**Kick-off: 20G IV safety cannula with injection port**

Hospital wards need a cannula that one nurse can place in a vein, tape down and leave for 96 hours. Used needles still injure staff, so the point must cover itself during withdrawal, with no extra action, and stay covered. It is a cheap, sterile, single-use product: 20 million a year, and every fraction of a gram and second of assembly counts.

**Needs**
- Catheter: 20G, 1.1 mm outside, 33 mm long, visible on X-ray. Its tip ends 0 to 1 mm behind the heel of the needle's bevel.
- Water flow: at least 55 ml/min at 1 m head.
- Blood must show on entry to the vein, and none may escape.
- Drugs go in from a slip or lock syringe, without a needle and without disconnecting the drip. The port closes itself afterwards.
- The port's cover stays attached. It takes 10 to 25 N to open and no more than 25 N to shut.
- The line can be closed after needle withdrawal, with nothing loose in the pack.

**Loads**
- Puncture 2 N; thumb push 10 N.
- Needle withdrawal: 5 N at most.
- Pull before parting: catheter 5 N, needle 20 N.
- No leak at 3 bar for 30 s.

**Limits**
- Packed device within 105 x 35 x 25 mm and 4 g.
- Ethylene oxide sterilisation at up to 55 °C; alcohol wipes on the port.
- Luer connections to ISO 80369-7: female mouth 4.270 to 4.315 mm, 6% taper, 7.5 mm deep.
- Gauge colour code for 20G: pink.

**Shop**
We and our suppliers cover tube drawing, rubber and plastics moulding, thermoforming, machining, stamping, extrusion, grinding, welding, die casting and automatic assembly. Our unscrewing mould tools stop short of 2.5 mm thread pitch.

# The design

**What the vein, the thumb and the drip ask for**

There are three load cases: pushing in (2 N at the skin, up to 10 N from the thumb), drawing the needle out, and four days of fluid, with a test at 3 bar for 30 s. The first two need a stiff needle assembly. The third needs a small, soft catheter assembly that carries nothing it no longer needs.

**Layout: one axis, two assemblies**

1. **The needle runs through everything.** The catheter hub carries catheter, port and wings. A needle hub sits behind it and bears on its rear face, so both advance together. The bevel's heel lies 0.7 / tan 14° = 2.8 mm behind the point and the catheter's tip 3.2 mm behind it, so the tip trails by 0.4 mm.

2. **The point is covered by a clip inside the hub.** A spring that retracts the needle into a handle loses on length. The point stands 68.5 mm ahead of the hub's rear face, so the handle would need as much again behind it: 137 mm against 105. A sheath pushed forward over the needle by thumb needs an extra action, which the brief rules out.

3. **The rear parts nest.** A vent plug sits 6.3 mm deep in the needle hub, and the closing cap is parked 6.2 mm deep in the plug. With its needle cover the device is 94.8 mm long, and nothing is loose in the pack.

**A needle stiff enough, with room for a stop**

4. **Needle: stainless 304 tube, 0.7 x 0.1 wall.** It stands 36.2 mm out of the hub's nose. Clamped at the nose, it buckles at π²EI / 4L² = 3.2 N, against 2 N at puncture. The nose only guides it, with some play, so the true figure is lower and must be tested. A 0.6 tube of the same wall would buckle at 1.9 N even if clamped.

5. **Catheter: FEP with barium sulphate stripes, bore 0.85.** At 70 ml/min, tube friction takes 32µLv/d² = 3.3 kPa and the jet at the 0.7 tip ½ρv² = 4.6 kPa. That is 7.9 of the 9.8 kPa available, and the rest covers the inlet.

6. **A crimp stops the needle in the clip.** It is 0.84 wide: 0.12 more than the clip's hole, and 0.01 less than the catheter's bore. A 0.8 needle would leave no useful crimp between hole and bore.

**A clip that waits, shuts and then lets go**

7. **One strip of spring steel 301, 0.1 thick.** Two crossing arms rest their lips on the needle's sides. Two leaves sit in front of a bead in the hub, 0.09 high, so the needle slides back while the clip stays. The short arm's lip ends 5.25 mm ahead of the rear wall and the crimp stops the point at 5.0. Both arms therefore shut 0.25 mm before the crimp pulls the leaves over the bead.

8. **The oval crimp lies at 45°.** Across the lips it measures 0.71, hardly more than the round tube, so they meet no step.

**Holding a tube that takes no glue**

9. **The catheter is wedged.** Neither FEP nor polypropylene bonds without treatment, so glue loses. A drawn steel bushing spreads the tube on a stem tapering from 1.1 to 1.2. The hub pinches the thinned wall in a seat that reaches 1.31 behind a 1.16 hole, and pulling wedges it tighter. At 5 N the free tube carries 5 / 0.383 mm² = 13 MPa. At the stem's front the pinch leaves 0.23 mm², which makes 22 MPa, and FEP breaks at about 20 to 28.

**A second inlet that shuts itself**

10. **A silicone sleeve covers the port's hole from inside.** It is 3.9 across in a seat of 3.6 to 3.73. Syringe pressure folds it inward; pressure in the bore pushes it shut. A ball and spring would be two pieces instead of one and put a spring in the drug's path. The axial passage stays open for the drip.

11. **The port's upper part stays under 7.0 across.** The teeth that hold its lid measure 6.96 and lie 4.7 below the mouth. The collar of a seated lock syringe ends about 0.5 above them, so its cone seats. The lid's captive ring lies lower, under two hooks.

**Skin, thumb and flashback**

12. **The wings slope 8.5°**, so the catheter points into the skin. They are 0.9 thick and fold along grooves that leave 0.35. Polypropylene suits the folds and lets the beads in the bore strip off the core with 5% stretch.

13. **The needle hub is clear polystyrene.** Blood shows in its chamber, and a hydrophobic membrane in the plug lets air out. With 10 N at the thumb plate's top edge, its root sees 10 x 11.25 / 4.62 mm³ = 24 MPa, against about 40 for the material. Two ribs hold its collar on the tapered barrel and come free after about 5.5 mm.

14. **An open polypropylene tube covers the needle until use.** The point lies 3 mm inside its 2.4 end, out of a fingertip's reach, and the sterilising gas gets in. A round mouth, 0.02 tight on the hub's nose, would press with 1.2 MPa on 60 mm² and take about 20 N to pull off. That would draw the catheter hub off the needle hub, which lets go at about 3 N. The mouth is therefore oval and touches only above and below. It springs with 0.02 x 112 / (0.149 x 2.3³) = 1.2 N a side and, at a friction of 0.3, comes off at about 0.7 N.

**Making 20 million**

- **Catheter hub:** injection moulded; the mould opens up and down, side slides form the port's hooks and teeth, and cores form the bores. No parting line crosses a Luer taper.
- **Port cap:** moulded in PP as lid, strap and ring, already folded. Side slides form the strap and its 0.3 hinge.
- **Needle hub, vent plug and needle cover:** moulded along the axis, with draft.
- **Closing cap:** HDPE. Our unscrewing tools cannot make the Luer thread, so each start is a 160° rib with a window behind it, and the mould opens straight.
- **Bushing:** blanked and deep-drawn from one thickness, so its corners have 0.4 radii.
- **Clip:** blanked as a cross and bent, with inside radii of 4 times the thickness.
- **Needle:** cut, ground with three facets, electropolished and crimped.
- **Catheter and sleeve:** cut from extruded tube; the catheter's ends are formed warm.
- **Bought:** membrane disc, 3.7 x 0.15.

**Order of assembly**

1. Bell the catheter's end, push it on the bushing, and press both into the hub from behind until the bead snaps. Form the tip.
2. Push in the sleeve and leak-test.
3. Snap the port cap's ring on and shut the lid.
4. Thread the clip, arms held open, over the needle's blunt end.
5. Glue the needle into its hub, bevel up, with a jig setting the point.
6. Lubricate and feed the needle through until the spout pushes the clip past its bead.
7. Weld the membrane into the plug; fit plug and closing cap.
8. Inspect, push the needle cover on the hub's nose, pack and sterilise.

**Check against the brief**

- Catheter 1.1 x 33 mm, tip 0.4 mm behind the heel: met at nominal; the length errors of needle and catheter together must stay under 0.4 mm. X-ray visibility: to be tested.
- Flow: about 70 ml/min estimated; to be tested.
- Automatic, lasting point cover: the geometry closes; clip forces and tilt to be tested.
- Flashback without escape: to be tested with the needle in. **Missed** once it is out: the axial passage is open, and blood can run from the hub until the drip or closing cap is on. Before release the hub needs a valve there that shuts behind the needle and opens for the drip; its room, drag on the needle and loss of flow are still open. The model doesn't have this valve yet.
- Slip and lock syringes, drip connected: met by geometry; the cone seats 6.3 deep in a 7.8 taper, and a lock's collar stays about 0.5 above the teeth. The valve's self-closing is to be tested.
- Port cover: attached. About 16 N to open and 22 N to shut, estimated; to be tested. That is firm for a device lying on a vein.
- Closure with nothing loose: met. The cap is parked in the plug, and its thread, 7.0 inside, grips the hub's lugs, 7.78 across.
- Puncture 2 N: 3.2 N with a clamped needle, less with the nose's play; to be tested. Thumb 10 N: 24 MPa at the plate's root; the collar and its ribs, which take the tilting load, are to be tested.
- Withdrawal: about 3 N estimated; to be tested.
- Catheter 5 N: not shown, as the pinched wall may part at 22 MPa; the hub's 0.03 pinch must be eased and the wedge then tested. Needle 20 N: 1.7 MPa on the glue seat; to be tested.
- 3 bar: the port's wall just below its chamfered mouth sees 0.3 x 2.15 / 0.75 = 0.9 MPa; seals to be tested.
- Size 94.8 x 30.0 x 22.2 mm, mass about 3.4 g, against 105 x 35 x 25 mm and 4 g: met, with the needle cover on. The cover's grip is to be tested against that of the needle hub.
- Sterilisation at 55 °C, alcohol wipes and 96 hours in use: to be tested.
- Luer faces: met at nominal, mouth 4.30 within 4.270 to 4.315, taper 6%, depth at least 7.6 against 7.5. Moulding has only 0.015 mm upward, so the mouths need gauging.
- Colour code: met. The port cap is pink; orange would read as 14G.
- Cost: not costed; moulding and assembly times for 20 million a year have yet to be worked out.

The tightest trade-off is the crimp, with 0.01 mm to spare in the catheter. Both need gauging in production.

design.py (build123d, millimetres) builds the pieces and their assembly, and ends with product, the parts list, where each made piece names the folder of its shop programs. Its other words: bodies: what moves as one, the first standing still; joins: how the copies of a body hold; joints: a tree, each at 0 in the pose drawn; after: joints that move first; holds_by: the pair that keeps a setting, or hand, or load; flexible: thin and springy; stops: copies that meet at the end of a range; followers: pushed along until they touch; order: each copy with the way it comes from, and how far; show: about six seconds of the product at work; stands: false if it is held, hung or bolted down; set: formed after fitting; comes_out: pulls right out; limbs: a latch, tab or flap that bends as part of its piece; yearly: how many are made in a year; spec: the ratings, loads, sizes and flows of such a product.

FILE: design.py
"""Ported safety IV cannula, 1.1 x 33 mm. It lies along X with its point toward -X and its port up."""

from math import cos, hypot, radians, sin, tan

from build123d import *


# Luer faces, ISO 80369-7: mouths are held to 4.270 - 4.315, tips to 3.925 - 3.990
TAPER, MOUTH, TIP, LUER_L = 0.06, 4.3, 3.94, 7.6
WEDGE = 6.3  # how far a cone is pushed in, to sit 0.02 tight
LUG_ACROSS, LUG_T, LUG_W, LUG_FLANK = 7.78, 1.1, 3.0, 25
LOCK_D, LOCK_CREST, LOCK_PITCH, LOCK_STARTS, CONE_PROUD = 8.0, 7.0, 2.5, 2, 2.2
THREAD_X, THREAD_W, THREAD_ARC = 3.45, 0.35, 160  # no unscrewing core here forms this pitch, so each start is a rib that a plain mould draws

# Catheter hub: origin where the port meets the axis
AXIS = 6.02  # above the floor
NOSE_X, STEP_X, BARREL_X, HUB_END = -15.2, -9.8, -3.6, 17.1
NOSE_D, STEP_D, BARREL_D = (3.8, 4.2), (4.9, 5.8), (6.5, 6.6, 6.3)
BEAD_X, STRIP = 9.0, 1.05  # the bead that holds the clip; how far any bead stretches to leave its core
SEAT_D, PORT_HOLE = 3.6, 2.0  # under the port
PORT_TOP, PORT_D, POST_W, HOOK, TOOTH_Z, RAMP = 11.0, (6.4, 5.8), 2.0, 0.33, 6.2, 0.5
POCKET = (6.6, 4.6)  # cores the saddle from below
WING_T, WING_TILT, WING_Z = 0.9, 8.5, -4.9  # the underside, below the port
WING_R, WING_PARTING = 0.2, 0.28  # the edge on the skin is round, and the mould parts above it
WING_ROOT, WING_ENDS, WING_SPAN, WING_NECK = (-7.8, 4.4), (-9.9, 7.7), (15.7, 13.0), 4.3
FOLD_Y, FOLD_W, FOLD_T = 8.0, 1.4, 0.35
HOLE_X, HOLE_Y, HOLE_PITCH, HOLE_D, HOLE_MOUTH = -3.8, 11.5, 3.6, 0.8, 2.1

# Catheter, bushing and valve
CATHETER_D, CATHETER_BORE, CATHETER_L, TIP_L = 1.1, 0.85, 33.0, 2.2
FLARE_L, FLARE_GRIP, PINCH = 0.3, 0.01, 0.03  # the catheter's bell mouth; bushing and hub squeeze its wall so much
BUSH_X, BUSH_L, BUSH_STEM, BUSH_CONE = -11.8, 5.0, 2.0, 1.4
BUSH_D, BUSH_RIM, BUSH_T, BUSH_R, BUSH_PRESS = (1.1, 1.2), 2.8, 0.1, 0.4, 0.06
SLEEVE_X, SLEEVE_D, SLEEVE_T, SLEEVE_L = -4.1, 3.9, 0.5, 7.0  # it opens at its nearer, rear end, and so is pushed onto its shoulder

# Port cap: same origin as the hub. The ring lies below the collar of a Luer lock syringe
CAP_TOP, CAP_LOW, CAP_RIM, CAP_FLATS, CAP_HOLE, SKIRT_D = 15.0, 10.0, 5.3, 9.7, 2.9, 9.0
CAP_BORE, CAP_ROOF, SPIGOT_BAND, SPIGOT_END, SPIGOT_GRIP = 7.0, 13.6, 10.7, 9.7, 0.04
RING_Z, RING_TOP, RING_D = 3.35, 4.5, 9.8
STRAP_W, STRAP_T, STRAP_TOP, STRAP_KNEE = 3.4, 0.8, (-8.1, CAP_LOW), (-8.5, 7.8)
HINGE_Y, HINGE_Z, HINGE_SLOPE, HINGE_T, HINGE_R = -8.5, 7.35, 32, 0.3, 1.0  # the strap's knee is a living hinge

# Needle: origin at the point
NEEDLE_D, NEEDLE_T, NEEDLE_L, POINT_X = 0.7, 0.1, 69.0, -51.4
FACETS = ((14, 90), (40, 35), (40, 145))  # slope, and heading of the edge from X
CRIMP_X, CRIMP_L, CRIMP_W = 4.6, 0.8, 0.84  # wider than the clip's hole, narrower than the catheter's bore

# Safety clip: origin in the hole of its rear wall
CLIP_X, CLIP_T, CLIP_R, CLIP_HOLE, CLIP_W = 10.2, 0.1, 0.4, 0.72, 1.5
ARMS, ROOT_Y, SHOULDER, HEAD_Y, LIP_L = (6.9, 5.9), 1.85, 3.9, 1.55, 0.6
WINDOW, WAIST_Z = (0.9, 1.25, 3.2), (0.45, 1.05)  # where an arm narrows to pass the needle
LEAF = [(0, 0), (0, 1.3), (-0.8, 1.3), (-1.45, 1.82), (-2.0, 1.45)]  # hole, root, foot, knee, end
ARM_SHUT, LEAF_OUT = 11, 5  # degrees that arms spring in, and leaves out, when free

# Needle hub: origin on the floor of its collar
COLLAR_D, COLLAR_BORE, COLLAR_L, KEY_L, KEY_T = 9.9, 8.2, 8.7, 8.2, 0.7
PLATE_T, PLATE_TOP, PLATE_W, PLATE_WAIST, PLATE_LEAN = 1.3, 16.2, 16.2, 9.3, 3
ROOT_T, FRONT_LEAN = 1.9, 1  # the plate thickens toward the collar
RIDGE_W, RIDGE_H, RIDGE_T = 9.2, 1.2, 1.0
BOSS_D, BOSS_BORE, BOSS_L, CHAMBER_D = 8.8, 7.6, 4.2, 5.7
PILOT_L, PILOT_PLAY, GRIP, GRIP_W = 1.5, 0.1, 0.1, 0.7
SPOUT_L, SPOUT_D = HUB_END - CLIP_X - CLIP_T, (2.5, 2.8)  # carries the needle, and pushes the clip home
CHAMBER_X, GLUE_GAP, WELL_D, WELL_L, WEB_T = 0.7, (0.07, 0.02), 1.4, 1.5, 0.55
CHAMBER_END = CHAMBER_X + LUER_L

# Vent plug and closing cap: origins at the tips of their cones
PLUG_X = HUB_END + CHAMBER_END - WEDGE
PLUG_D, PLUG_BORE, PLUG_SKIRT, PLUG_RIBS, RIB_W, RIB_H = 8.4, 7.2, (3.7, 10.6), 8, 0.8, 0.4
VENT_D, VENT_GROOVE, FILTER_D, FILTER_T = 2.4, 0.5, 3.7, 0.15
FILTER_X = LUER_L + 0.6
PARK_X, PARK_WEDGE = FILTER_X + FILTER_T + 0.8, 6.2  # the cap sits lighter than the plug and clear of the filter
CLOSER_D, CLOSER_L, CLOSER_RIBS, CLOSER_RIB_L, CLOSER_RIB_H = 9.8, 9.9, 4, 8.0, 0.2
CLOSER_CONE, CLOSER_T, CLOSER_FLOOR_D = 7.8, 0.9, 6.0

# Needle cover: same origin as the hub. Its front end is open, for the sterilising gas
COVER_X, COVER_END, COVER_BORE, COVER_T = -10.4, POINT_X - 3, 2.4, 0.6
COVER_GRIP, COVER_OVAL = 0.02, 0.1  # tight on the nose above and below, free at its sides

WING_PLANE = Plane.XY.offset(WING_Z).rotated((0, WING_TILT, 0))
PLATE_PLANE = Plane.YZ.rotated((0, -PLATE_LEAN, 0))


def socket(depth):
    """Radius of a female Luer at this depth."""
    return (MOUTH - TAPER * depth) / 2


def cone(length):
    """Radius of a male Luer this far from its tip."""
    return (TIP + TAPER * length) / 2


def corners(sketch, *points):
    """The corners of a sketch that lie nearest to these points."""
    return [sketch.vertices().sort_by_distance(point)[0] for point in points]


def funnel(grow, length):
    """The bushing's outside as (along, radius), from the tip of its tapered stem to length up the funnel, grown by grow."""
    tip, root = (d / 2 + grow for d in BUSH_D)
    return [(0, tip), (BUSH_STEM, root), (BUSH_STEM + length, root + (BUSH_RIM - BUSH_D[1]) / 2 * length / BUSH_CONE)]


def flare(x):
    """The catheter's inside and outside on a bushing at x; stretched, its wall keeps its area."""
    inner = [(x + along, r) for along, r in funnel(-FLARE_GRIP, FLARE_L)]
    return inner, [(along, hypot(r, (CATHETER_D**2 - CATHETER_BORE**2) ** 0.5 / 2)) for along, r in inner]


def cap_bore(z):
    """Radius inside the port cap at this height; it has draft all the way up."""
    return CAP_BORE / 2 - 0.01 * (z - CAP_RIM)


def saddle_side():
    """The saddle between barrel and wings as (x, z); its ends have draft."""
    (front, low), (rear, lower) = ((x, WING_Z + WING_PARTING - x * tan(radians(WING_TILT))) for x in WING_ROOT)
    return [(front - 0.3, 0), (front, low), (rear, lower), (rear + 0.4, 0)]


def bead(x, r):
    """A ring in a bore of radius r, steep toward the front and ramped behind."""
    return [(x, r), (x + 0.1, r / STRIP), (x + 0.22, r / STRIP), (x + 0.5, r + 0.005)]


def hub_bore():
    """The catheter hub's bore as (x, radius), from the nose back."""
    rim = (BUSH_RIM - BUSH_PRESS) / 2
    return [(NOSE_X, CATHETER_D / 2 + 0.06), (BUSH_X - 0.5, CATHETER_D / 2 + 0.03),
            *[(x, r - PINCH) for x, r in flare(BUSH_X)[1]],  # pinches the catheter on the bushing
            (BUSH_X + BUSH_STEM + BUSH_CONE - 0.15, rim),  # grips the bushing
            *bead(BUSH_X + BUSH_L, rim),  # snaps behind it
            (SLEEVE_X, SLEEVE_D / 2 - SLEEVE_T), (SLEEVE_X, SEAT_D / 2), *bead(SLEEVE_X + SLEEVE_L, SEAT_D / 2 + 0.065),  # stop the sleeve both ways
            *bead(BEAD_X, socket(LUER_L) - 0.005), (HUB_END, socket(0))]  # holds the clip; female Luer


def make_wings():
    """Both wings as one plate, sloping so that the catheter points into the skin."""
    (front, rear), (lead, trail) = WING_ROOT, WING_ENDS
    top = WING_PLANE.offset(WING_T)
    with BuildPart() as wings:
        with BuildSketch():
            with BuildLine():
                FilletPolyline((front, 0), (front, WING_NECK), (lead, WING_NECK + 1.7), (lead, WING_SPAN[0]), (trail, WING_SPAN[1]),
                               (trail, WING_NECK + 1.2), (rear, WING_NECK), (rear, 0), radius=[0.4, 2.5, 4.2, 3.2, 2.5, 0.4])
                mirror(about=Plane.XZ)
            make_face()
        extrude(amount=-2 * AXIS)
        split(bisect_by=WING_PLANE)
        split(bisect_by=top, keep=Keep.BOTTOM)
        for side, radius in ((-1, 0.3), (0, WING_R)):
            fillet(wings.faces().filter_by(top).sort_by(Axis.Z)[side].edges(), radius)
        # Fold lines
        with BuildSketch(Plane(top.origin, x_dir=(0, 1, 0), z_dir=top.x_dir)):
            with GridLocations(2 * FOLD_Y, 0, 2, 1):
                Trapezoid(2 * FOLD_W - 0.8, 2 * (WING_T - FOLD_T), 62, rotation=180)
        extrude(amount=WING_SPAN[0], both=True, mode=Mode.SUBTRACT)
        # Three coned holes a side
        with Locations(WING_PLANE * Pos(HOLE_X, 0)), GridLocations(HOLE_PITCH, 2 * HOLE_Y, 3, 2):
            Cone(HOLE_D / 2, HOLE_MOUTH / 2, WING_T, align=(Align.CENTER, Align.CENTER, Align.MIN), mode=Mode.SUBTRACT)
    return wings.part


def make_lugs():
    """Luer lock lugs; the front flank slopes as the thread's does."""
    root, crest = BARREL_D[2] / 2, LUG_ACROSS / 2
    with BuildPart() as lugs:
        with BuildSketch():
            Polygon((HUB_END - LUG_T, 0), (HUB_END, 0), (HUB_END, crest), (HUB_END - LUG_T + (crest - root) * tan(radians(LUG_FLANK)), crest), (HUB_END - LUG_T, root), align=None)
        revolve(axis=Axis.X)
        Box(3 * HUB_END, 2 * LUG_ACROSS, LUG_W, mode=Mode.INTERSECT)
    return lugs.part


def make_posts():
    """Two posts on the port: a square hook keeps the cap's ring for good, and a ramped tooth lets its lid go."""
    r, neck, hook = cap_bore(TOOTH_Z) - 0.01, CAP_BORE / 2 / STRIP - 0.05, RING_TOP + 0.05
    with BuildPart() as posts:
        with BuildSketch(Plane.XZ):
            Polygon((0, 0), (r, 0), (r, hook), (CAP_BORE / 2 + HOOK, hook), (CAP_BORE / 2 + HOOK, hook + 0.15), (neck, CAP_RIM),
                    (neck, TOOTH_Z - RAMP), (r, TOOTH_Z), (r, TOOTH_Z + 0.1), (PORT_D[1] / 2, TOOTH_Z + RAMP), (0, TOOTH_Z + RAMP), align=None)
        revolve(axis=Axis.Z)
        Box(RING_D, POST_W, 2 * PORT_TOP, mode=Mode.INTERSECT)
    return posts.part


def make_catheter_hub():
    outside = [(NOSE_X, NOSE_D[0] / 2), (STEP_X, NOSE_D[1] / 2), (STEP_X, STEP_D[0] / 2), (BARREL_X, STEP_D[1] / 2),
               (BARREL_X, BARREL_D[0] / 2), (0, BARREL_D[1] / 2), (HUB_END, BARREL_D[2] / 2)]
    with BuildPart() as hub:
        # The saddle on the wings is as wide as the barrel
        with BuildSketch():
            Polygon(*[(x, -y) for x, y in outside[2:]], *outside[:1:-1], align=None)
        extrude(amount=-AXIS, taper=-0.6)
        with BuildSketch(Plane.XZ):
            Polygon(*saddle_side(), align=None)
        extrude(amount=WING_NECK, both=True, mode=Mode.INTERSECT)
        add(make_wings())
        with BuildSketch(Plane.XY.offset(-AXIS)):
            RectangleRounded(*POCKET, 0.6)
        extrude(amount=AXIS, taper=1, mode=Mode.SUBTRACT)
        # Stepped nose and barrel
        with BuildSketch() as body:
            Polygon((NOSE_X, 0), (HUB_END, 0), *outside[::-1], align=None)
            fillet(corners(body, outside[0], outside[1]), 0.3)
        revolve(axis=Axis.X)
        add(make_lugs())
        # Port; it tapers, so that the lid's skirt swings clear
        with BuildSketch(Plane.XZ):
            foot, top = (d / 2 for d in PORT_D)
            Polygon((0, 0), (foot, 0), (foot - 0.05, RING_TOP), (top, PORT_TOP - 0.3), (top - 0.2, PORT_TOP), (0, PORT_TOP), align=None)
        revolve(axis=Axis.Z)
        add(make_posts())
        # The port's female Luer, and the hole that the sleeve covers
        with BuildSketch(Plane.XZ):
            floor = PORT_TOP - LUER_L - 0.2
            Polygon((0, 0), (PORT_HOLE / 2, 0), (PORT_HOLE / 2 + 0.05, floor - 0.4), (socket(PORT_TOP - floor), floor), (socket(0), PORT_TOP), (0, PORT_TOP), align=None)
        revolve(axis=Axis.Z, mode=Mode.SUBTRACT)
        with BuildSketch():
            Polygon((NOSE_X, 0), (HUB_END, 0), *hub_bore()[::-1], align=None)
        revolve(axis=Axis.X, mode=Mode.SUBTRACT)
    return hub.part


def make_catheter():
    """Origin at the hub's nose. The tip is drawn down on the needle, and the rear end lies stretched on the bushing."""
    r, bore, tip, at = CATHETER_D / 2, CATHETER_BORE / 2, -CATHETER_L, BUSH_X - NOSE_X
    inner, outer = flare(at)
    with BuildPart() as catheter:
        with BuildSketch():
            Polygon((tip, NEEDLE_D / 2), (tip + 0.5, NEEDLE_D / 2), (tip + 1, bore), (at - 0.5, bore), *inner,
                    *outer[::-1], (at - 0.5, r), (tip + TIP_L, r), (tip, NEEDLE_D / 2 + 0.05), align=None)
        revolve(axis=Axis.X)
    return catheter.part


def make_bushing():
    """A drawn eyelet, along Z from the end of its stem."""
    outer, inner = ([(r, z) for z, r in funnel(grow, BUSH_CONE)] for grow in (0, -BUSH_T))
    with BuildPart() as bushing:
        with BuildSketch(Plane.XZ) as wall:
            Polygon(*outer, (BUSH_RIM / 2, BUSH_L), (BUSH_RIM / 2 - BUSH_T, BUSH_L), *inner[::-1], align=None)
            fillet(corners(wall, *outer[1:], *inner[1:]), BUSH_R)
            fillet(corners(wall, outer[0]), BUSH_T / 2)
        revolve(axis=Axis.Z)
    return bushing.part


def make_valve_sleeve():
    with BuildPart() as sleeve:
        with BuildSketch(Plane.YZ):
            Circle(SLEEVE_D / 2)
            Circle(SLEEVE_D / 2 - SLEEVE_T, mode=Mode.SUBTRACT)
        extrude(amount=SLEEVE_L)
    return sleeve.part


def make_port_cap():
    """Lid, strap and ring in one piece."""
    band, shank = ((socket(PORT_TOP - z) + SPIGOT_GRIP / 2, z) for z in (SPIGOT_BAND, CAP_ROOF))
    roof, floor, recess = (cap_bore(CAP_ROOF), CAP_ROOF), (CAP_HOLE / 2 - 0.1, SPIGOT_END + 0.8), (CAP_HOLE / 2, CAP_TOP)
    with BuildPart() as cap:
        with BuildSketch(Plane.XY.offset(CAP_LOW)) as lid:
            RegularPolygon(CAP_FLATS / 2, 8, major_radius=False, rotation=22.5)
            fillet(lid.vertices(), 0.6)
        extrude(amount=CAP_TOP - CAP_LOW)
        fillet(cap.edges().group_by(Axis.Z)[-1], 0.3)
        # A plain ring, and the lid's round skirt
        with BuildSketch(Plane.XZ) as rounds:
            Polygon((cap_bore(RING_Z) + 0.2, RING_Z), (RING_D / 2, RING_Z), (RING_D / 2, RING_TOP), (cap_bore(RING_TOP), RING_TOP), (cap_bore(RING_Z), RING_Z + 0.3), align=None)
            Polygon((0, CAP_RIM), (SKIRT_D / 2, CAP_RIM), (SKIRT_D / 2, CAP_LOW), (0, CAP_LOW), align=None)
            fillet(corners(rounds, (RING_D / 2, RING_TOP), (SKIRT_D / 2, CAP_RIM)), 0.25)
        revolve(axis=Axis.Z)
        # Makers mould the strap flat and fold it; here it is moulded folded
        with BuildSketch(Plane.YZ):
            with BuildLine():
                FilletPolyline((0.3 - SKIRT_D / 2, CAP_LOW), STRAP_TOP, STRAP_KNEE, (0.4 - SKIRT_D / 2, RING_Z + STRAP_T / 2), radius=[0.8, 1.5])
            trace(line_width=STRAP_T)
            with Locations(Location((HINGE_Y, HINGE_Z), HINGE_SLOPE) * Pos(HINGE_T + HINGE_R, 0)):
                Circle(HINGE_R, mode=Mode.SUBTRACT)
        extrude(amount=STRAP_W / 2, both=True)
        # Room for the port, with a bead at the rim, round a spigot that plugs its mouth; the recess cores the spigot
        with BuildSketch(Plane.XZ) as rooms:
            r, crest = cap_bore(TOOTH_Z), cap_bore(TOOTH_Z) / STRIP
            Polygon((0, CAP_RIM), (CAP_BORE / 2, CAP_RIM), (crest, CAP_RIM + 0.35), (crest, TOOTH_Z - RAMP + 0.05), (r, TOOTH_Z - 0.03), roof, shank, band,
                    (band[0] - 0.65, SPIGOT_END), (0, SPIGOT_END), align=None)
            Polygon((0, floor[1]), floor, recess, (0, CAP_TOP), align=None)
            fillet(corners(rooms, roof, shank, floor), 0.35)
        revolve(axis=Axis.Z, mode=Mode.SUBTRACT)
        fillet(cap.faces().sort_by(Axis.Z)[-1].inner_wires().edges(), 0.2)
    return cap.part


def make_needle(crimp=CRIMP_W):
    """A tube with a three-facet point, pinched oval behind it; the oval lies aslant, so that the lips of the clip meet no step."""
    r, end = NEEDLE_D / 2, CRIMP_L / 2
    sections = (0, r), (CRIMP_X - end, r), (CRIMP_X - end + 0.2, crimp / 2), (CRIMP_X + end - 0.2, crimp / 2), (CRIMP_X + end, r), (NEEDLE_L, r)
    with BuildPart() as needle:
        for wall, mode in ((0, Mode.ADD), (NEEDLE_T, Mode.SUBTRACT)):
            for x, half in sections:
                with BuildSketch(Plane.YZ.offset(x)):
                    Ellipse(half - wall, NEEDLE_D - half - wall, rotation=45)
            loft(ruled=True, mode=mode)
        for slope, heading in FACETS:
            a, h = radians(slope), radians(heading)
            split(bisect_by=Plane((0, 0, -r), z_dir=(sin(a) * sin(h), -sin(a) * cos(h), -cos(a))))
    return needle.part


def arm_path(length):
    """Corners of the middle of the clip's strip: hole, root, shoulder, elbow, lip, end."""
    lip = -(NEEDLE_D + CLIP_T) / 2
    return [(0, 0), (0, ROOT_Y), (-SHOULDER, -HEAD_Y), (-length, -HEAD_Y), (-length, lip), (LIP_L - length, lip)]


def arm_edges():
    """An arm's lower and upper edge as (forward, height): its waist passes over the needle, and its head lies beside the point."""
    (start, narrow, end), (low, high), edge = WINDOW, WAIST_Z, CLIP_W / 2
    return [(start, -edge), (narrow, low), (end, low), (end, -edge)], [(start, edge), (narrow, high), (end + 0.15, high), (end + 0.5, edge)]


def make_strip(path, width):
    with BuildPart() as strip:
        with BuildSketch():
            with BuildLine():
                FilletPolyline(*path, radius=CLIP_R + CLIP_T / 2)
            trace(line_width=CLIP_T)
        extrude(amount=width / 2, both=True)
    return strip.part


def make_clip_arm(length):
    lower, upper = arm_edges()
    side = [(-1, CLIP_W / 2), *upper, (length + 1, CLIP_W / 2), (length + 1, -CLIP_W / 2), *lower[::-1], (-1, -CLIP_W / 2)]
    with BuildPart() as arm:
        add(make_strip(arm_path(length), 2 * CLIP_W))
        with BuildSketch(Plane.XZ):
            Polygon(*[(-forward, z) for forward, z in side], align=None)
        extrude(amount=ROOT_Y, both=True, mode=Mode.INTERSECT)
    return arm.part


def make_safety_clip():
    """Two crossing arms box the needle with their waists and heads, and shut their front walls one behind the other.
    Two leaves hold the clip in front of the hub's bead until the crimp pulls."""
    with BuildPart() as clip:
        for length, turn in zip(ARMS, (0, 180)):
            add(make_clip_arm(length), rotation=(turn, 0, 0))
            add(make_strip(LEAF, CLIP_W), rotation=(turn + 90, 0, 0))
        Cylinder(CLIP_HOLE / 2, 2 * CLIP_T, rotation=(0, 90, 0), mode=Mode.SUBTRACT)
    return clip.part


def make_needle_hub():
    seat = [(0, NEEDLE_D / 2 + GLUE_GAP[1]), (WELL_L - SPOUT_L, NEEDLE_D / 2 + GLUE_GAP[0]), (-SPOUT_L, WELL_D / 2)]
    spout = [(-SPOUT_L, SPOUT_D[0] / 2), (-PILOT_L - 0.6, SPOUT_D[1] / 2), *[(-x, socket(x) - PILOT_PLAY / 2) for x in (PILOT_L, 0)]]
    barrel = BARREL_D[2] + (BARREL_D[1] - BARREL_D[2]) * COLLAR_L / HUB_END  # the catheter hub at the collar's mouth
    with BuildPart() as hub:
        # Thumb plate, with a ridge behind its top edge
        with BuildSketch(Plane.YZ.rotated((0, -FRONT_LEAN, 0)).offset(PLATE_T - ROOT_T)) as plate:
            with BuildLine():
                side = Spline((COLLAR_D / 2 - 0.1, 0), (PLATE_WAIST / 2, 5), (PLATE_WAIST / 2 + 0.8, 10), (PLATE_W / 2, PLATE_TOP - 0.4))
                other = mirror(side, Plane.YZ).edge()
                ThreePointArc(side @ 1, (0, PLATE_TOP), other @ 1)
                Line(side @ 0, other @ 0)
            make_face()
            fillet(plate.vertices().group_by(Axis.Y)[-1], 1.2)
        extrude(amount=2 * ROOT_T, dir=(1, 0, 0))
        split(bisect_by=PLATE_PLANE.offset(PLATE_T), keep=Keep.BOTTOM)
        with BuildSketch(PLATE_PLANE.offset(PLATE_T / 2)):
            with Locations((0, PLATE_TOP - 0.2 - RIDGE_H / 2)):
                SlotOverall(RIDGE_W, RIDGE_H)
        extrude(amount=PLATE_T / 2 + RIDGE_T, dir=(1, 0, 0))
        # Collar, boss and flashback chamber
        with BuildSketch() as outside:
            groove = (PLATE_T, CHAMBER_D / 2 + 0.05), (PLATE_T, BOSS_BORE / 2 - 0.03)
            Polygon((-COLLAR_L, 0), (CHAMBER_END, 0), (CHAMBER_END, CHAMBER_D / 2 - 0.05), *groove, (BOSS_L, BOSS_BORE / 2), (BOSS_L, BOSS_D / 2),
                    (PLATE_T, BOSS_D / 2 + 0.05), (PLATE_T, COLLAR_D / 2), (0, COLLAR_D / 2), (-COLLAR_L, COLLAR_D / 2 - 0.08), align=None)
            fillet(corners(outside, *groove, (PLATE_T, BOSS_D / 2)), 0.3)
        revolve(axis=Axis.X)
        with BuildSketch(Plane.YZ.offset(BOSS_L)):
            with PolarLocations((CHAMBER_D + BOSS_BORE) / 4, 4):
                Rectangle((BOSS_D - CHAMBER_D) / 2, WEB_T)
        extrude(amount=PLATE_T - BOSS_L)
        # Female Luer, a recess for the needle's butt, its seat and glue well, a pilot that enters the catheter hub's Luer, and the collar's bore
        with BuildSketch() as inside:
            floor = (0, COLLAR_BORE / 2 - 0.04)
            Polygon((-COLLAR_L, 0), (CHAMBER_END, 0), (CHAMBER_END, socket(0)), (CHAMBER_X, socket(LUER_L)), (CHAMBER_X, WELL_D), (0, WELL_D / 2),
                    *seat, *spout, floor, (-COLLAR_L, COLLAR_BORE / 2 + 0.04), align=None)
            fillet(corners(inside, floor), 0.15)
        revolve(axis=Axis.X, mode=Mode.SUBTRACT)
        # Two ribs spring the collar's mouth oval on the outside of the barrel, whose taper lets them go gently
        with BuildSketch(Plane.YZ):
            with PolarLocations((barrel - GRIP) / 2, 2, start_angle=90):
                SlotOverall(1.4, GRIP_W, align=(Align.MIN, Align.CENTER))
        extrude(amount=0.3 - COLLAR_L)
        # Keys straddle the Luer lugs and keep the bevel up
        with BuildSketch(Plane.YZ):
            with GridLocations(LUG_ACROSS, LUG_W + KEY_T + 0.2, 2, 2):
                Rectangle(1.7, KEY_T)
            Circle(COLLAR_BORE / 2 + 0.3, mode=Mode.INTERSECT)
        extrude(amount=-KEY_L, taper=0.6)
    return hub.part


def make_vent_plug():
    """A male Luer in a ribbed skirt; behind the filter's seat, a socket parks the closing cap."""
    (front, rear), end = PLUG_SKIRT, PARK_X + PARK_WEDGE
    with BuildPart() as plug:
        with BuildSketch() as section:
            groove, floor = ((LUER_L + 1, CHAMBER_D / 2 + 0.06), (LUER_L + 1, PLUG_BORE / 2 - 0.05)), (LUER_L, PLUG_BORE / 2 - 0.05)
            Polygon((0, VENT_D / 2 + 0.1), (FILTER_X, VENT_D / 2), (FILTER_X, socket(end - FILTER_X)), (end, socket(0)), (end, CHAMBER_D / 2), *groove, (rear, PLUG_BORE / 2),
                    (rear, PLUG_D / 2), (front, PLUG_D / 2 + 0.07), (front, PLUG_BORE / 2), floor, (LUER_L, cone(LUER_L)), (0, cone(0)), align=None)
            fillet(corners(section, *groove, floor), 0.25)
        revolve(axis=Axis.X)
        with BuildSketch(Plane.YZ.offset(front)):
            with PolarLocations(PLUG_D / 2, PLUG_RIBS):
                RectangleRounded(2 * RIB_H, RIB_W, 0.3)
        extrude(amount=rear - front, taper=0.6)
        # Two grooves let the air out past the parked cone
        with BuildSketch(Plane.YZ.offset(end)):
            Rectangle(VENT_GROOVE, MOUTH + VENT_GROOVE)
        extrude(amount=FILTER_X - end, taper=0.6, mode=Mode.SUBTRACT)
    return plug.part


def make_vent_filter():
    with BuildPart() as membrane:
        with BuildSketch(Plane.YZ):
            Circle(FILTER_D / 2)
        extrude(amount=FILTER_T)
    return membrane.part


def along_thread(section):
    """A section of (radius, along) points, swept over each start of the right-hand lock thread."""
    lead, start = LOCK_PITCH * LOCK_STARTS, Plane.YZ.offset(THREAD_X).rotated((90 - THREAD_ARC / 2, 0, 0))
    with BuildPart() as rib:
        with BuildSketch(Plane.XZ):
            Polygon(*section, align=None)
        sweep(path=Helix(lead, lead * THREAD_ARC / 360, LOCK_D / 2, mode=Mode.PRIVATE), is_frenet=True)
    return [start * Rot(0, 0, turn) * rib.part for turn in (0, 180)]


def make_closing_cap():
    """A blind male Luer lock, cored from behind. Two webs join cone and collar, and leave a window behind each rib of the thread."""
    end, floor, root, crest = CONE_PROUD + CLOSER_L, CLOSER_CONE + CLOSER_T, LOCK_D / 2, LOCK_CREST / 2
    cored = (CLOSER_T, cone(0) - CLOSER_T), (floor, cone(CLOSER_CONE) - CLOSER_T)
    rim, foot = (end, CLOSER_D / 2 - 0.05), (CLOSER_CONE, cone(CLOSER_CONE))
    with BuildPart() as cap:
        with BuildSketch() as section:
            Polygon((0, 0), (CLOSER_T, 0), *cored, (floor, CLOSER_FLOOR_D / 2), (CLOSER_CONE, CLOSER_FLOOR_D / 2), foot, (0, cone(0)), align=None)
            Polygon((CONE_PROUD, root), (THREAD_X + LOCK_PITCH, root), (end, root + 0.06), rim, (CONE_PROUD, CLOSER_D / 2 + 0.05), align=None)
            fillet(corners(section, *cored, rim, foot), 0.3)
        revolve(axis=Axis.X)
        with BuildSketch(Plane.YZ.offset(CLOSER_CONE)):
            with PolarLocations((cone(0) + root) / 2, 2):
                Rectangle(root - cone(0) + CLOSER_T, CLOSER_T + 0.1)
        extrude(amount=end - CLOSER_CONE - 0.3, taper=0.6)
        base = THREAD_W / 2 + (root + 0.1 - crest) * tan(radians(LUG_FLANK))
        add(along_thread([(crest, -THREAD_W / 2), (root + 0.1, -base), (root + 0.1, base), (crest, THREAD_W / 2)]))
        with BuildSketch(Plane.YZ.offset(CONE_PROUD)):
            with PolarLocations(CLOSER_D / 2 + CLOSER_RIB_H - RIB_W / 2, CLOSER_RIBS):
                Circle(RIB_W / 2)
        extrude(amount=CLOSER_RIB_L, taper=0.6)
    return cap.part


def make_needle_cover():
    """An open tube. Its oval mouth touches the hub's nose above and below only, so that it springs and comes off lightly."""
    tip, root = ((d - COVER_GRIP) / 2 for d in NOSE_D)
    mouth = tip + (root - tip) * (COVER_X - NOSE_X) / (STEP_X - NOSE_X)
    with BuildPart() as cover:
        for wall, mode in ((COVER_T, Mode.ADD), (0, Mode.SUBTRACT)):
            for x, r, oval in ((COVER_END, COVER_BORE / 2, 0), (NOSE_X, tip, COVER_OVAL), (COVER_X, mouth, COVER_OVAL)):
                with BuildSketch(Plane.YZ.offset(x)):
                    Ellipse(r + oval + wall, r + wall)
            loft(ruled=True, mode=mode)
    return cover.part


if __name__ == "__main__":
    assembly = Compound(children=[
        Location((0, 0, AXIS)) * make_catheter_hub(),  # Catheter hub-1
        Location((NOSE_X, 0, AXIS)) * make_catheter(),  # Catheter-1
        Location((BUSH_X, 0, AXIS), (0, 90, 0)) * make_bushing(),  # Bushing-1
        Location((SLEEVE_X, 0, AXIS)) * make_valve_sleeve(),  # Valve sleeve-1
        Location((0, 0, AXIS)) * make_port_cap(),  # Port cap-1
        Location((POINT_X, 0, AXIS)) * make_needle(),  # Needle-1
        Location((CLIP_X, 0, AXIS)) * make_safety_clip(),  # Safety clip-1
        Location((HUB_END, 0, AXIS)) * make_needle_hub(),  # Needle hub-1
        Location((PLUG_X, 0, AXIS)) * make_vent_plug(),  # Vent plug-1
        Location((PLUG_X + FILTER_X, 0, AXIS)) * make_vent_filter(),  # Vent filter-1
        Location((PLUG_X + PARK_X, 0, AXIS), (22.5, 0, 0)) * make_closing_cap(),  # Closing cap-1
        Location((0, 0, AXIS)) * make_needle_cover(),  # Needle cover-1
    ])

REAR, FRONT = [1, 0, 0], [-1, 0, 0]
STROKE = round(CLIP_X - CLIP_T / 2 - POINT_X - CRIMP_X - CRIMP_L / 2, 2)  # until the crimp meets the clip
CLIP_OUT, CONE_OUT, COVER_OUT, LID_OPEN, WING_UP = 16, 10, 43, 150, 12
NEEDLE_GRIP = [HUB_END - COLLAR_L / 3, 0, AXIS]


def arm_limb(name, length, side):
    x = -SHOULDER * ROOT_Y / (ROOT_Y + HEAD_Y)
    shut = round(-0.95 / radians(length + x - LIP_L / 2), 1)
    y0, y1 = sorted((0, -side * 2))
    return {"name": name, "of": "Safety clip-1", "box": [[-length - 1, y0, -1.1], [x - 0.08, y1, 1.1]], "at": [CLIP_X + x, 0, AXIS], "axis": [0, 0, side], "range": [shut, 0]}


def leaf_limb(name, side):
    z0, z1 = sorted((side * 1.1, side * 2.5))
    return {"name": name, "of": "Safety clip-1", "box": [[-2.5, -1, z0], [1, 1, z1]], "at": [CLIP_X, 0, AXIS + side * 1.1], "axis": [0, side, 0], "range": [-5, LEAF_OUT]}


def wing_limb(name, side):
    y0, y1 = sorted((side * FOLD_Y, side * WING_SPAN[0]))
    return {"name": name, "of": "Catheter hub-1", "box": [[WING_ENDS[0] - 1, y0, -AXIS - 1], [WING_ENDS[1] + 1, y1, 0]],
            "at": [0, side * FOLD_Y, AXIS + WING_Z + FOLD_T / 2], "axis": list(WING_PLANE.x_dir * side), "range": [0, WING_UP]}


product = {
    "name": "Ported safety IV cannula", "yearly": 20_000_000, "stands": False,
    "pieces": {
        "Catheter hub": {"folder": "catheter_hub", "material": "PP medical", "finish": "clear"},
        "Catheter": {"folder": "catheter", "material": "FEP", "finish": "clear", "set": True},  # radiopaque grade, with co-extruded barium sulphate stripes that are not drawn
        "Bushing": {"folder": "bushing", "material": "stainless steel 304", "finish": "stainless steel"},
        "Valve sleeve": {"folder": "valve_sleeve", "material": "silicone", "finish": "clear"},
        "Port cap": {"folder": "port_cap", "material": "PP", "finish": "#ec8fb5 plastic"},  # pink is the code of 20G
        "Needle": {"folder": "needle", "material": "stainless steel 304", "finish": "stainless steel"},
        "Safety clip": {"folder": "safety_clip", "material": "stainless spring steel 301", "finish": "stainless steel", "flexible": True},
        "Needle hub": {"folder": "needle_hub", "material": "PS medical", "finish": "clear"},
        "Vent plug": {"folder": "vent_plug", "material": "PP medical", "finish": "clear"},
        "Vent filter": {"bought": "hydrophobic membrane disc 3.7 x 0.15", "finish": "white plastic", "material": "PP", "grams": 0.001},
        "Closing cap": {"folder": "closing_cap", "material": "HDPE", "finish": "white plastic",
                        "threads": [{"male": False, "d": LOCK_D, "pitch": LOCK_PITCH, "starts": LOCK_STARTS, "from": [CONE_PROUD, 0, 0], "to": [CLOSER_CONE, 0, 0]}]},
        "Needle cover": {"folder": "needle_cover", "material": "PP medical", "finish": "clear"},
    },
    "bodies": {"catheter": ["Catheter hub-1", "Catheter-1", "Bushing-1", "Valve sleeve-1", "Port cap-1"], "clip": ["Safety clip-1"],
               "needle": ["Needle-1", "Needle hub-1"], "plug": ["Vent plug-1", "Vent filter-1"], "closer": ["Closing cap-1"],
               "cover": ["Needle cover-1"]},
    # Bushing and sleeve also snap in front of beads in the bore, and the filter's weld is a heat seal
    "joins": [["Bushing-1", "Catheter hub-1", "press"], ["Catheter-1", "Bushing-1", "press"], ["Catheter-1", "Catheter hub-1", "press"],
              ["Valve sleeve-1", "Catheter hub-1", "press"], ["Port cap-1", "Catheter hub-1", "snap"], ["Needle-1", "Needle hub-1", "glue"], ["Vent filter-1", "Vent plug-1", "weld"]],
    "joints": [
        {"name": "guard", "type": "slide", "on": "catheter", "moves": "clip", "at": [CLIP_X, 0, AXIS], "axis": REAR, "range": [0, CLIP_OUT],
         "comes_out": True, "after": {"withdraw": STROKE}, "holds_by": ["Safety clip-1", "Catheter hub-1"]},
        {"name": "withdraw", "type": "slide", "on": "clip", "moves": "needle", "at": [CLIP_X, 0, AXIS], "axis": REAR, "range": [0, STROKE],
         "holds_by": ["Needle hub-1", "Catheter hub-1"]},
        {"name": "vent", "type": "slide", "on": "needle", "moves": "plug", "at": [PLUG_X, 0, AXIS], "axis": REAR, "range": [0, CONE_OUT],
         "comes_out": True, "holds_by": ["Vent plug-1", "Needle hub-1"]},
        {"name": "uncap", "type": "slide", "on": "plug", "moves": "closer", "at": [PLUG_X + PARK_X, 0, AXIS], "axis": REAR, "range": [0, CONE_OUT],
         "comes_out": True, "holds_by": ["Closing cap-1", "Vent plug-1"]},
        {"name": "uncover", "type": "slide", "on": "catheter", "moves": "cover", "at": [COVER_X, 0, AXIS], "axis": FRONT, "range": [0, COVER_OUT],
         "comes_out": True, "holds_by": ["Needle cover-1", "Catheter hub-1"]},
    ],
    "limbs": [
        {"name": "strap", "of": "Port cap-1", "box": [[-STRAP_W, -CAP_FLATS, CAP_RIM - 0.2], [STRAP_W, -CAP_FLATS / 2, HINGE_Z]],
         "at": [0, -CAP_FLATS / 2 - 0.7, AXIS + CAP_RIM - 0.2], "axis": REAR, "range": [0, 2]},
        {"name": "lid", "of": "Port cap-1", "box": [[-CAP_FLATS, -CAP_FLATS, CAP_RIM - 0.1], [CAP_FLATS, CAP_FLATS, CAP_TOP + 1]],
         "at": [0, HINGE_Y, AXIS + HINGE_Z], "axis": REAR, "range": [0, LID_OPEN], "holds_by": ["lid", "Catheter hub-1"]},
        wing_limb("far wing", 1), wing_limb("near wing", -1), arm_limb("long arm", ARMS[0], 1), arm_limb("short arm", ARMS[1], -1),
        leaf_limb("upper leaf", 1), leaf_limb("lower leaf", -1),
    ],
    "followers": [*[{"joint": arm, "between": [arm, "Needle-1"], "toward": -1} for arm in ("long arm", "short arm")],
                  *[{"joint": leaf, "between": [leaf, "Catheter hub-1"], "toward": 1} for leaf in ("upper leaf", "lower leaf")]],
    "stops": [{"joint": "withdraw", "at": 0, "between": ["Needle hub-1", "Catheter hub-1"]}, {"joint": "withdraw", "at": STROKE, "between": ["Needle-1", "Safety clip-1"]}],
    "order": [
        {"put": ["Catheter hub-1"]},
        # The tube's end is belled on a warm pin and pushed on the bushing; both are pressed in from behind, and then the tip is formed
        {"group": "tube", "steps": [{"put": ["Catheter-1"]}, {"put": ["Bushing-1"], "from": REAR, "travel": 5}]},
        {"put": ["@tube"], "from": REAR, "travel": 68},
        {"put": ["Valve sleeve-1"], "from": REAR, "travel": 25},
        {"put": ["Port cap-1"], "from": [0, 0, 1], "travel": 12},
        # The clip, its arms held open, goes on the crimped needle from the blunt end; a jig sets the point while the glue cures
        {"group": "needle", "steps": [{"put": ["Needle-1"]}, {"put": ["Safety clip-1"], "from": REAR, "travel": 16}, {"put": ["Needle hub-1"], "from": REAR, "travel": 18}]},
        {"put": ["@needle"], "from": REAR, "travel": 72},
        {"group": "vent", "steps": [{"put": ["Vent plug-1"]}, {"put": ["Vent filter-1"], "from": REAR, "travel": 10}]},
        {"put": ["@vent"], "from": REAR, "travel": CONE_OUT},
        {"put": ["Closing cap-1"], "from": REAR, "travel": CONE_OUT},
        {"put": ["Needle cover-1"], "from": FRONT, "travel": COVER_OUT},
    ],
    "show": [{"move": {"uncover": COVER_OUT}, "seconds": 1}, {"move": {"withdraw": STROKE}, "seconds": 2.2}, {"move": {"guard": CLIP_OUT}, "seconds": 0.8}, {"move": {"uncap": CONE_OUT}, "seconds": 1},
             {"move": {"lid": LID_OPEN}, "seconds": 1.2}, {"move": {"lid": 0}, "seconds": 0.8}],
    "spec": {
        "size": [95, 30, 22], "grams": 3.4, "bar": 3, "range_c": [5, 55], "meets": ["water", "ethanol"],
        "mates": [["Catheter hub-1", "luer female lock"], ["Catheter hub-1", "luer female"], ["Needle hub-1", "luer female"],
                  ["Vent plug-1", "luer male"], ["Closing cap-1", "luer male lock"]],
        "wetted": ["Catheter-1", "Needle-1", "Bushing-1", "Valve sleeve-1", "Safety clip-1", "Catheter hub-1", "Port cap-1", "Needle hub-1", "Vent plug-1", "Vent filter-1", "Closing cap-1"],
        "loads": [{"in": "Catheter hub-1", "bar": 3}, {"on": "Needle hub-1", "newtons": 10, "way": FRONT, "at": [HUB_END + PLATE_T, 0, AXIS + 12]},
                  {"on": "Catheter-1", "newtons": 5, "way": FRONT, "at": [NOSE_X - CATHETER_L / 2, 0, AXIS]},  # the pulls are least forces at break, not lasting loads
                  {"on": "Needle-1", "newtons": 20, "way": FRONT, "at": [0, 0, AXIS]}],
        "flows": [{"of": "water", "bar": 0.1, "in": [POINT_X + 3.5, 0, AXIS], "out": [PLUG_X + 2, 0, AXIS], "bore": 0.3},
                  {"of": "water", "bar": 3, "in": [HUB_END - 1, 0, AXIS], "out": [NOSE_X - CATHETER_L + 2, 0, AXIS], "open": {"withdraw": STROKE, "guard": CLIP_OUT}, "bore": 0.7}],
        "acts": [
            {"act": "withdraw needle", "joint": "withdraw", "from": 0, "to": STROKE, "grip": "Needle hub-1", "at": NEEDLE_GRIP, "hold": "Catheter hub-1",
             "by": [["Needle hub-1", "Catheter hub-1"], ["Needle-1", "Catheter-1"], ["Needle-1", "Safety clip-1"]],
             "curve": [[0, 0], [0.05, 3], [5.5, 0.3], [STROKE - 1, 0.2], [STROKE, 0.1]], "source": "worked"},
            {"act": "draw out the shut clip", "joint": "guard", "from": 0, "to": CLIP_OUT, "grip": "Needle hub-1", "at": NEEDLE_GRIP, "hold": "Catheter hub-1",
             "by": [["Safety clip-1", "Catheter hub-1"]], "curve": [[0, 0], [0.25, 1.4], [0.6, 0.2], [CLIP_OUT / 2, 0.1], [CLIP_OUT, 0]], "source": "worked"},
            {"act": "pull off closing cap", "joint": "uncap", "from": 0, "to": CONE_OUT, "grip": "Closing cap-1", "at": [PLUG_X + PARK_X + CLOSER_RIB_L, 0, AXIS], "hold": "Vent plug-1",
             "by": [["Closing cap-1", "Vent plug-1"]], "curve": [[0, 0], [0.05, 4], [0.2, 0.1], [CONE_OUT, 0]], "source": "worked"},
            {"act": "luer lock", "mate": "luer male lock", "at": [HUB_END, 0, AXIS], "hold": "Catheter hub-1", "after": {"withdraw": STROKE, "guard": CLIP_OUT},
             "by": ["thread on the lugs, cone in the taper"], "curve": [[0, 0], [130, 5], [150, 100]], "source": "ISO 80369-7: 0.08 to 0.12 N m"},
            {"act": "flex wing", "joint": "near wing", "from": 0, "to": WING_UP, "grip": "Catheter hub-1", "at": [HOLE_X, -14, AXIS + WING_Z + 1], "hold": "Catheter hub-1",
             "by": ["near wing"], "curve": [[0, 0], [WING_UP, 2]], "source": "worked"},
            {"act": "snap cap open", "joint": "lid", "from": 0, "to": LID_OPEN, "grip": "Port cap-1", "at": [0, CAP_FLATS / 2, AXIS + CAP_LOW], "hold": "Catheter hub-1",
             "by": [["Port cap-1", "Catheter hub-1"]], "curve": [[0, 0], [0.5, 5], [3, 16], [4.5, 3], [7, 0.2], [LID_OPEN, 0.3]], "source": "worked"},
            {"act": "luer slip", "mate": "luer male", "at": [0, 0, AXIS + PORT_TOP], "hold": "Catheter hub-1", "after": {"lid": LID_OPEN},
             "by": ["syringe cone in the port's taper; a lock collar passes over port and teeth"], "curve": [[0, 0], [5.9, 0.5], [WEDGE, 25]], "source": "worked"},
            {"act": "snap cap close", "joint": "lid", "from": LID_OPEN, "to": 0, "grip": "Port cap-1", "at": [0, CAP_FLATS / 4, AXIS + CAP_TOP], "hold": "Catheter hub-1",
             "by": [["Port cap-1", "Catheter hub-1"]], "curve": [[LID_OPEN, -0.3], [7, 0], [4.5, 22], [3, 2], [0, 6]], "source": "worked"},
        ],
    },
}
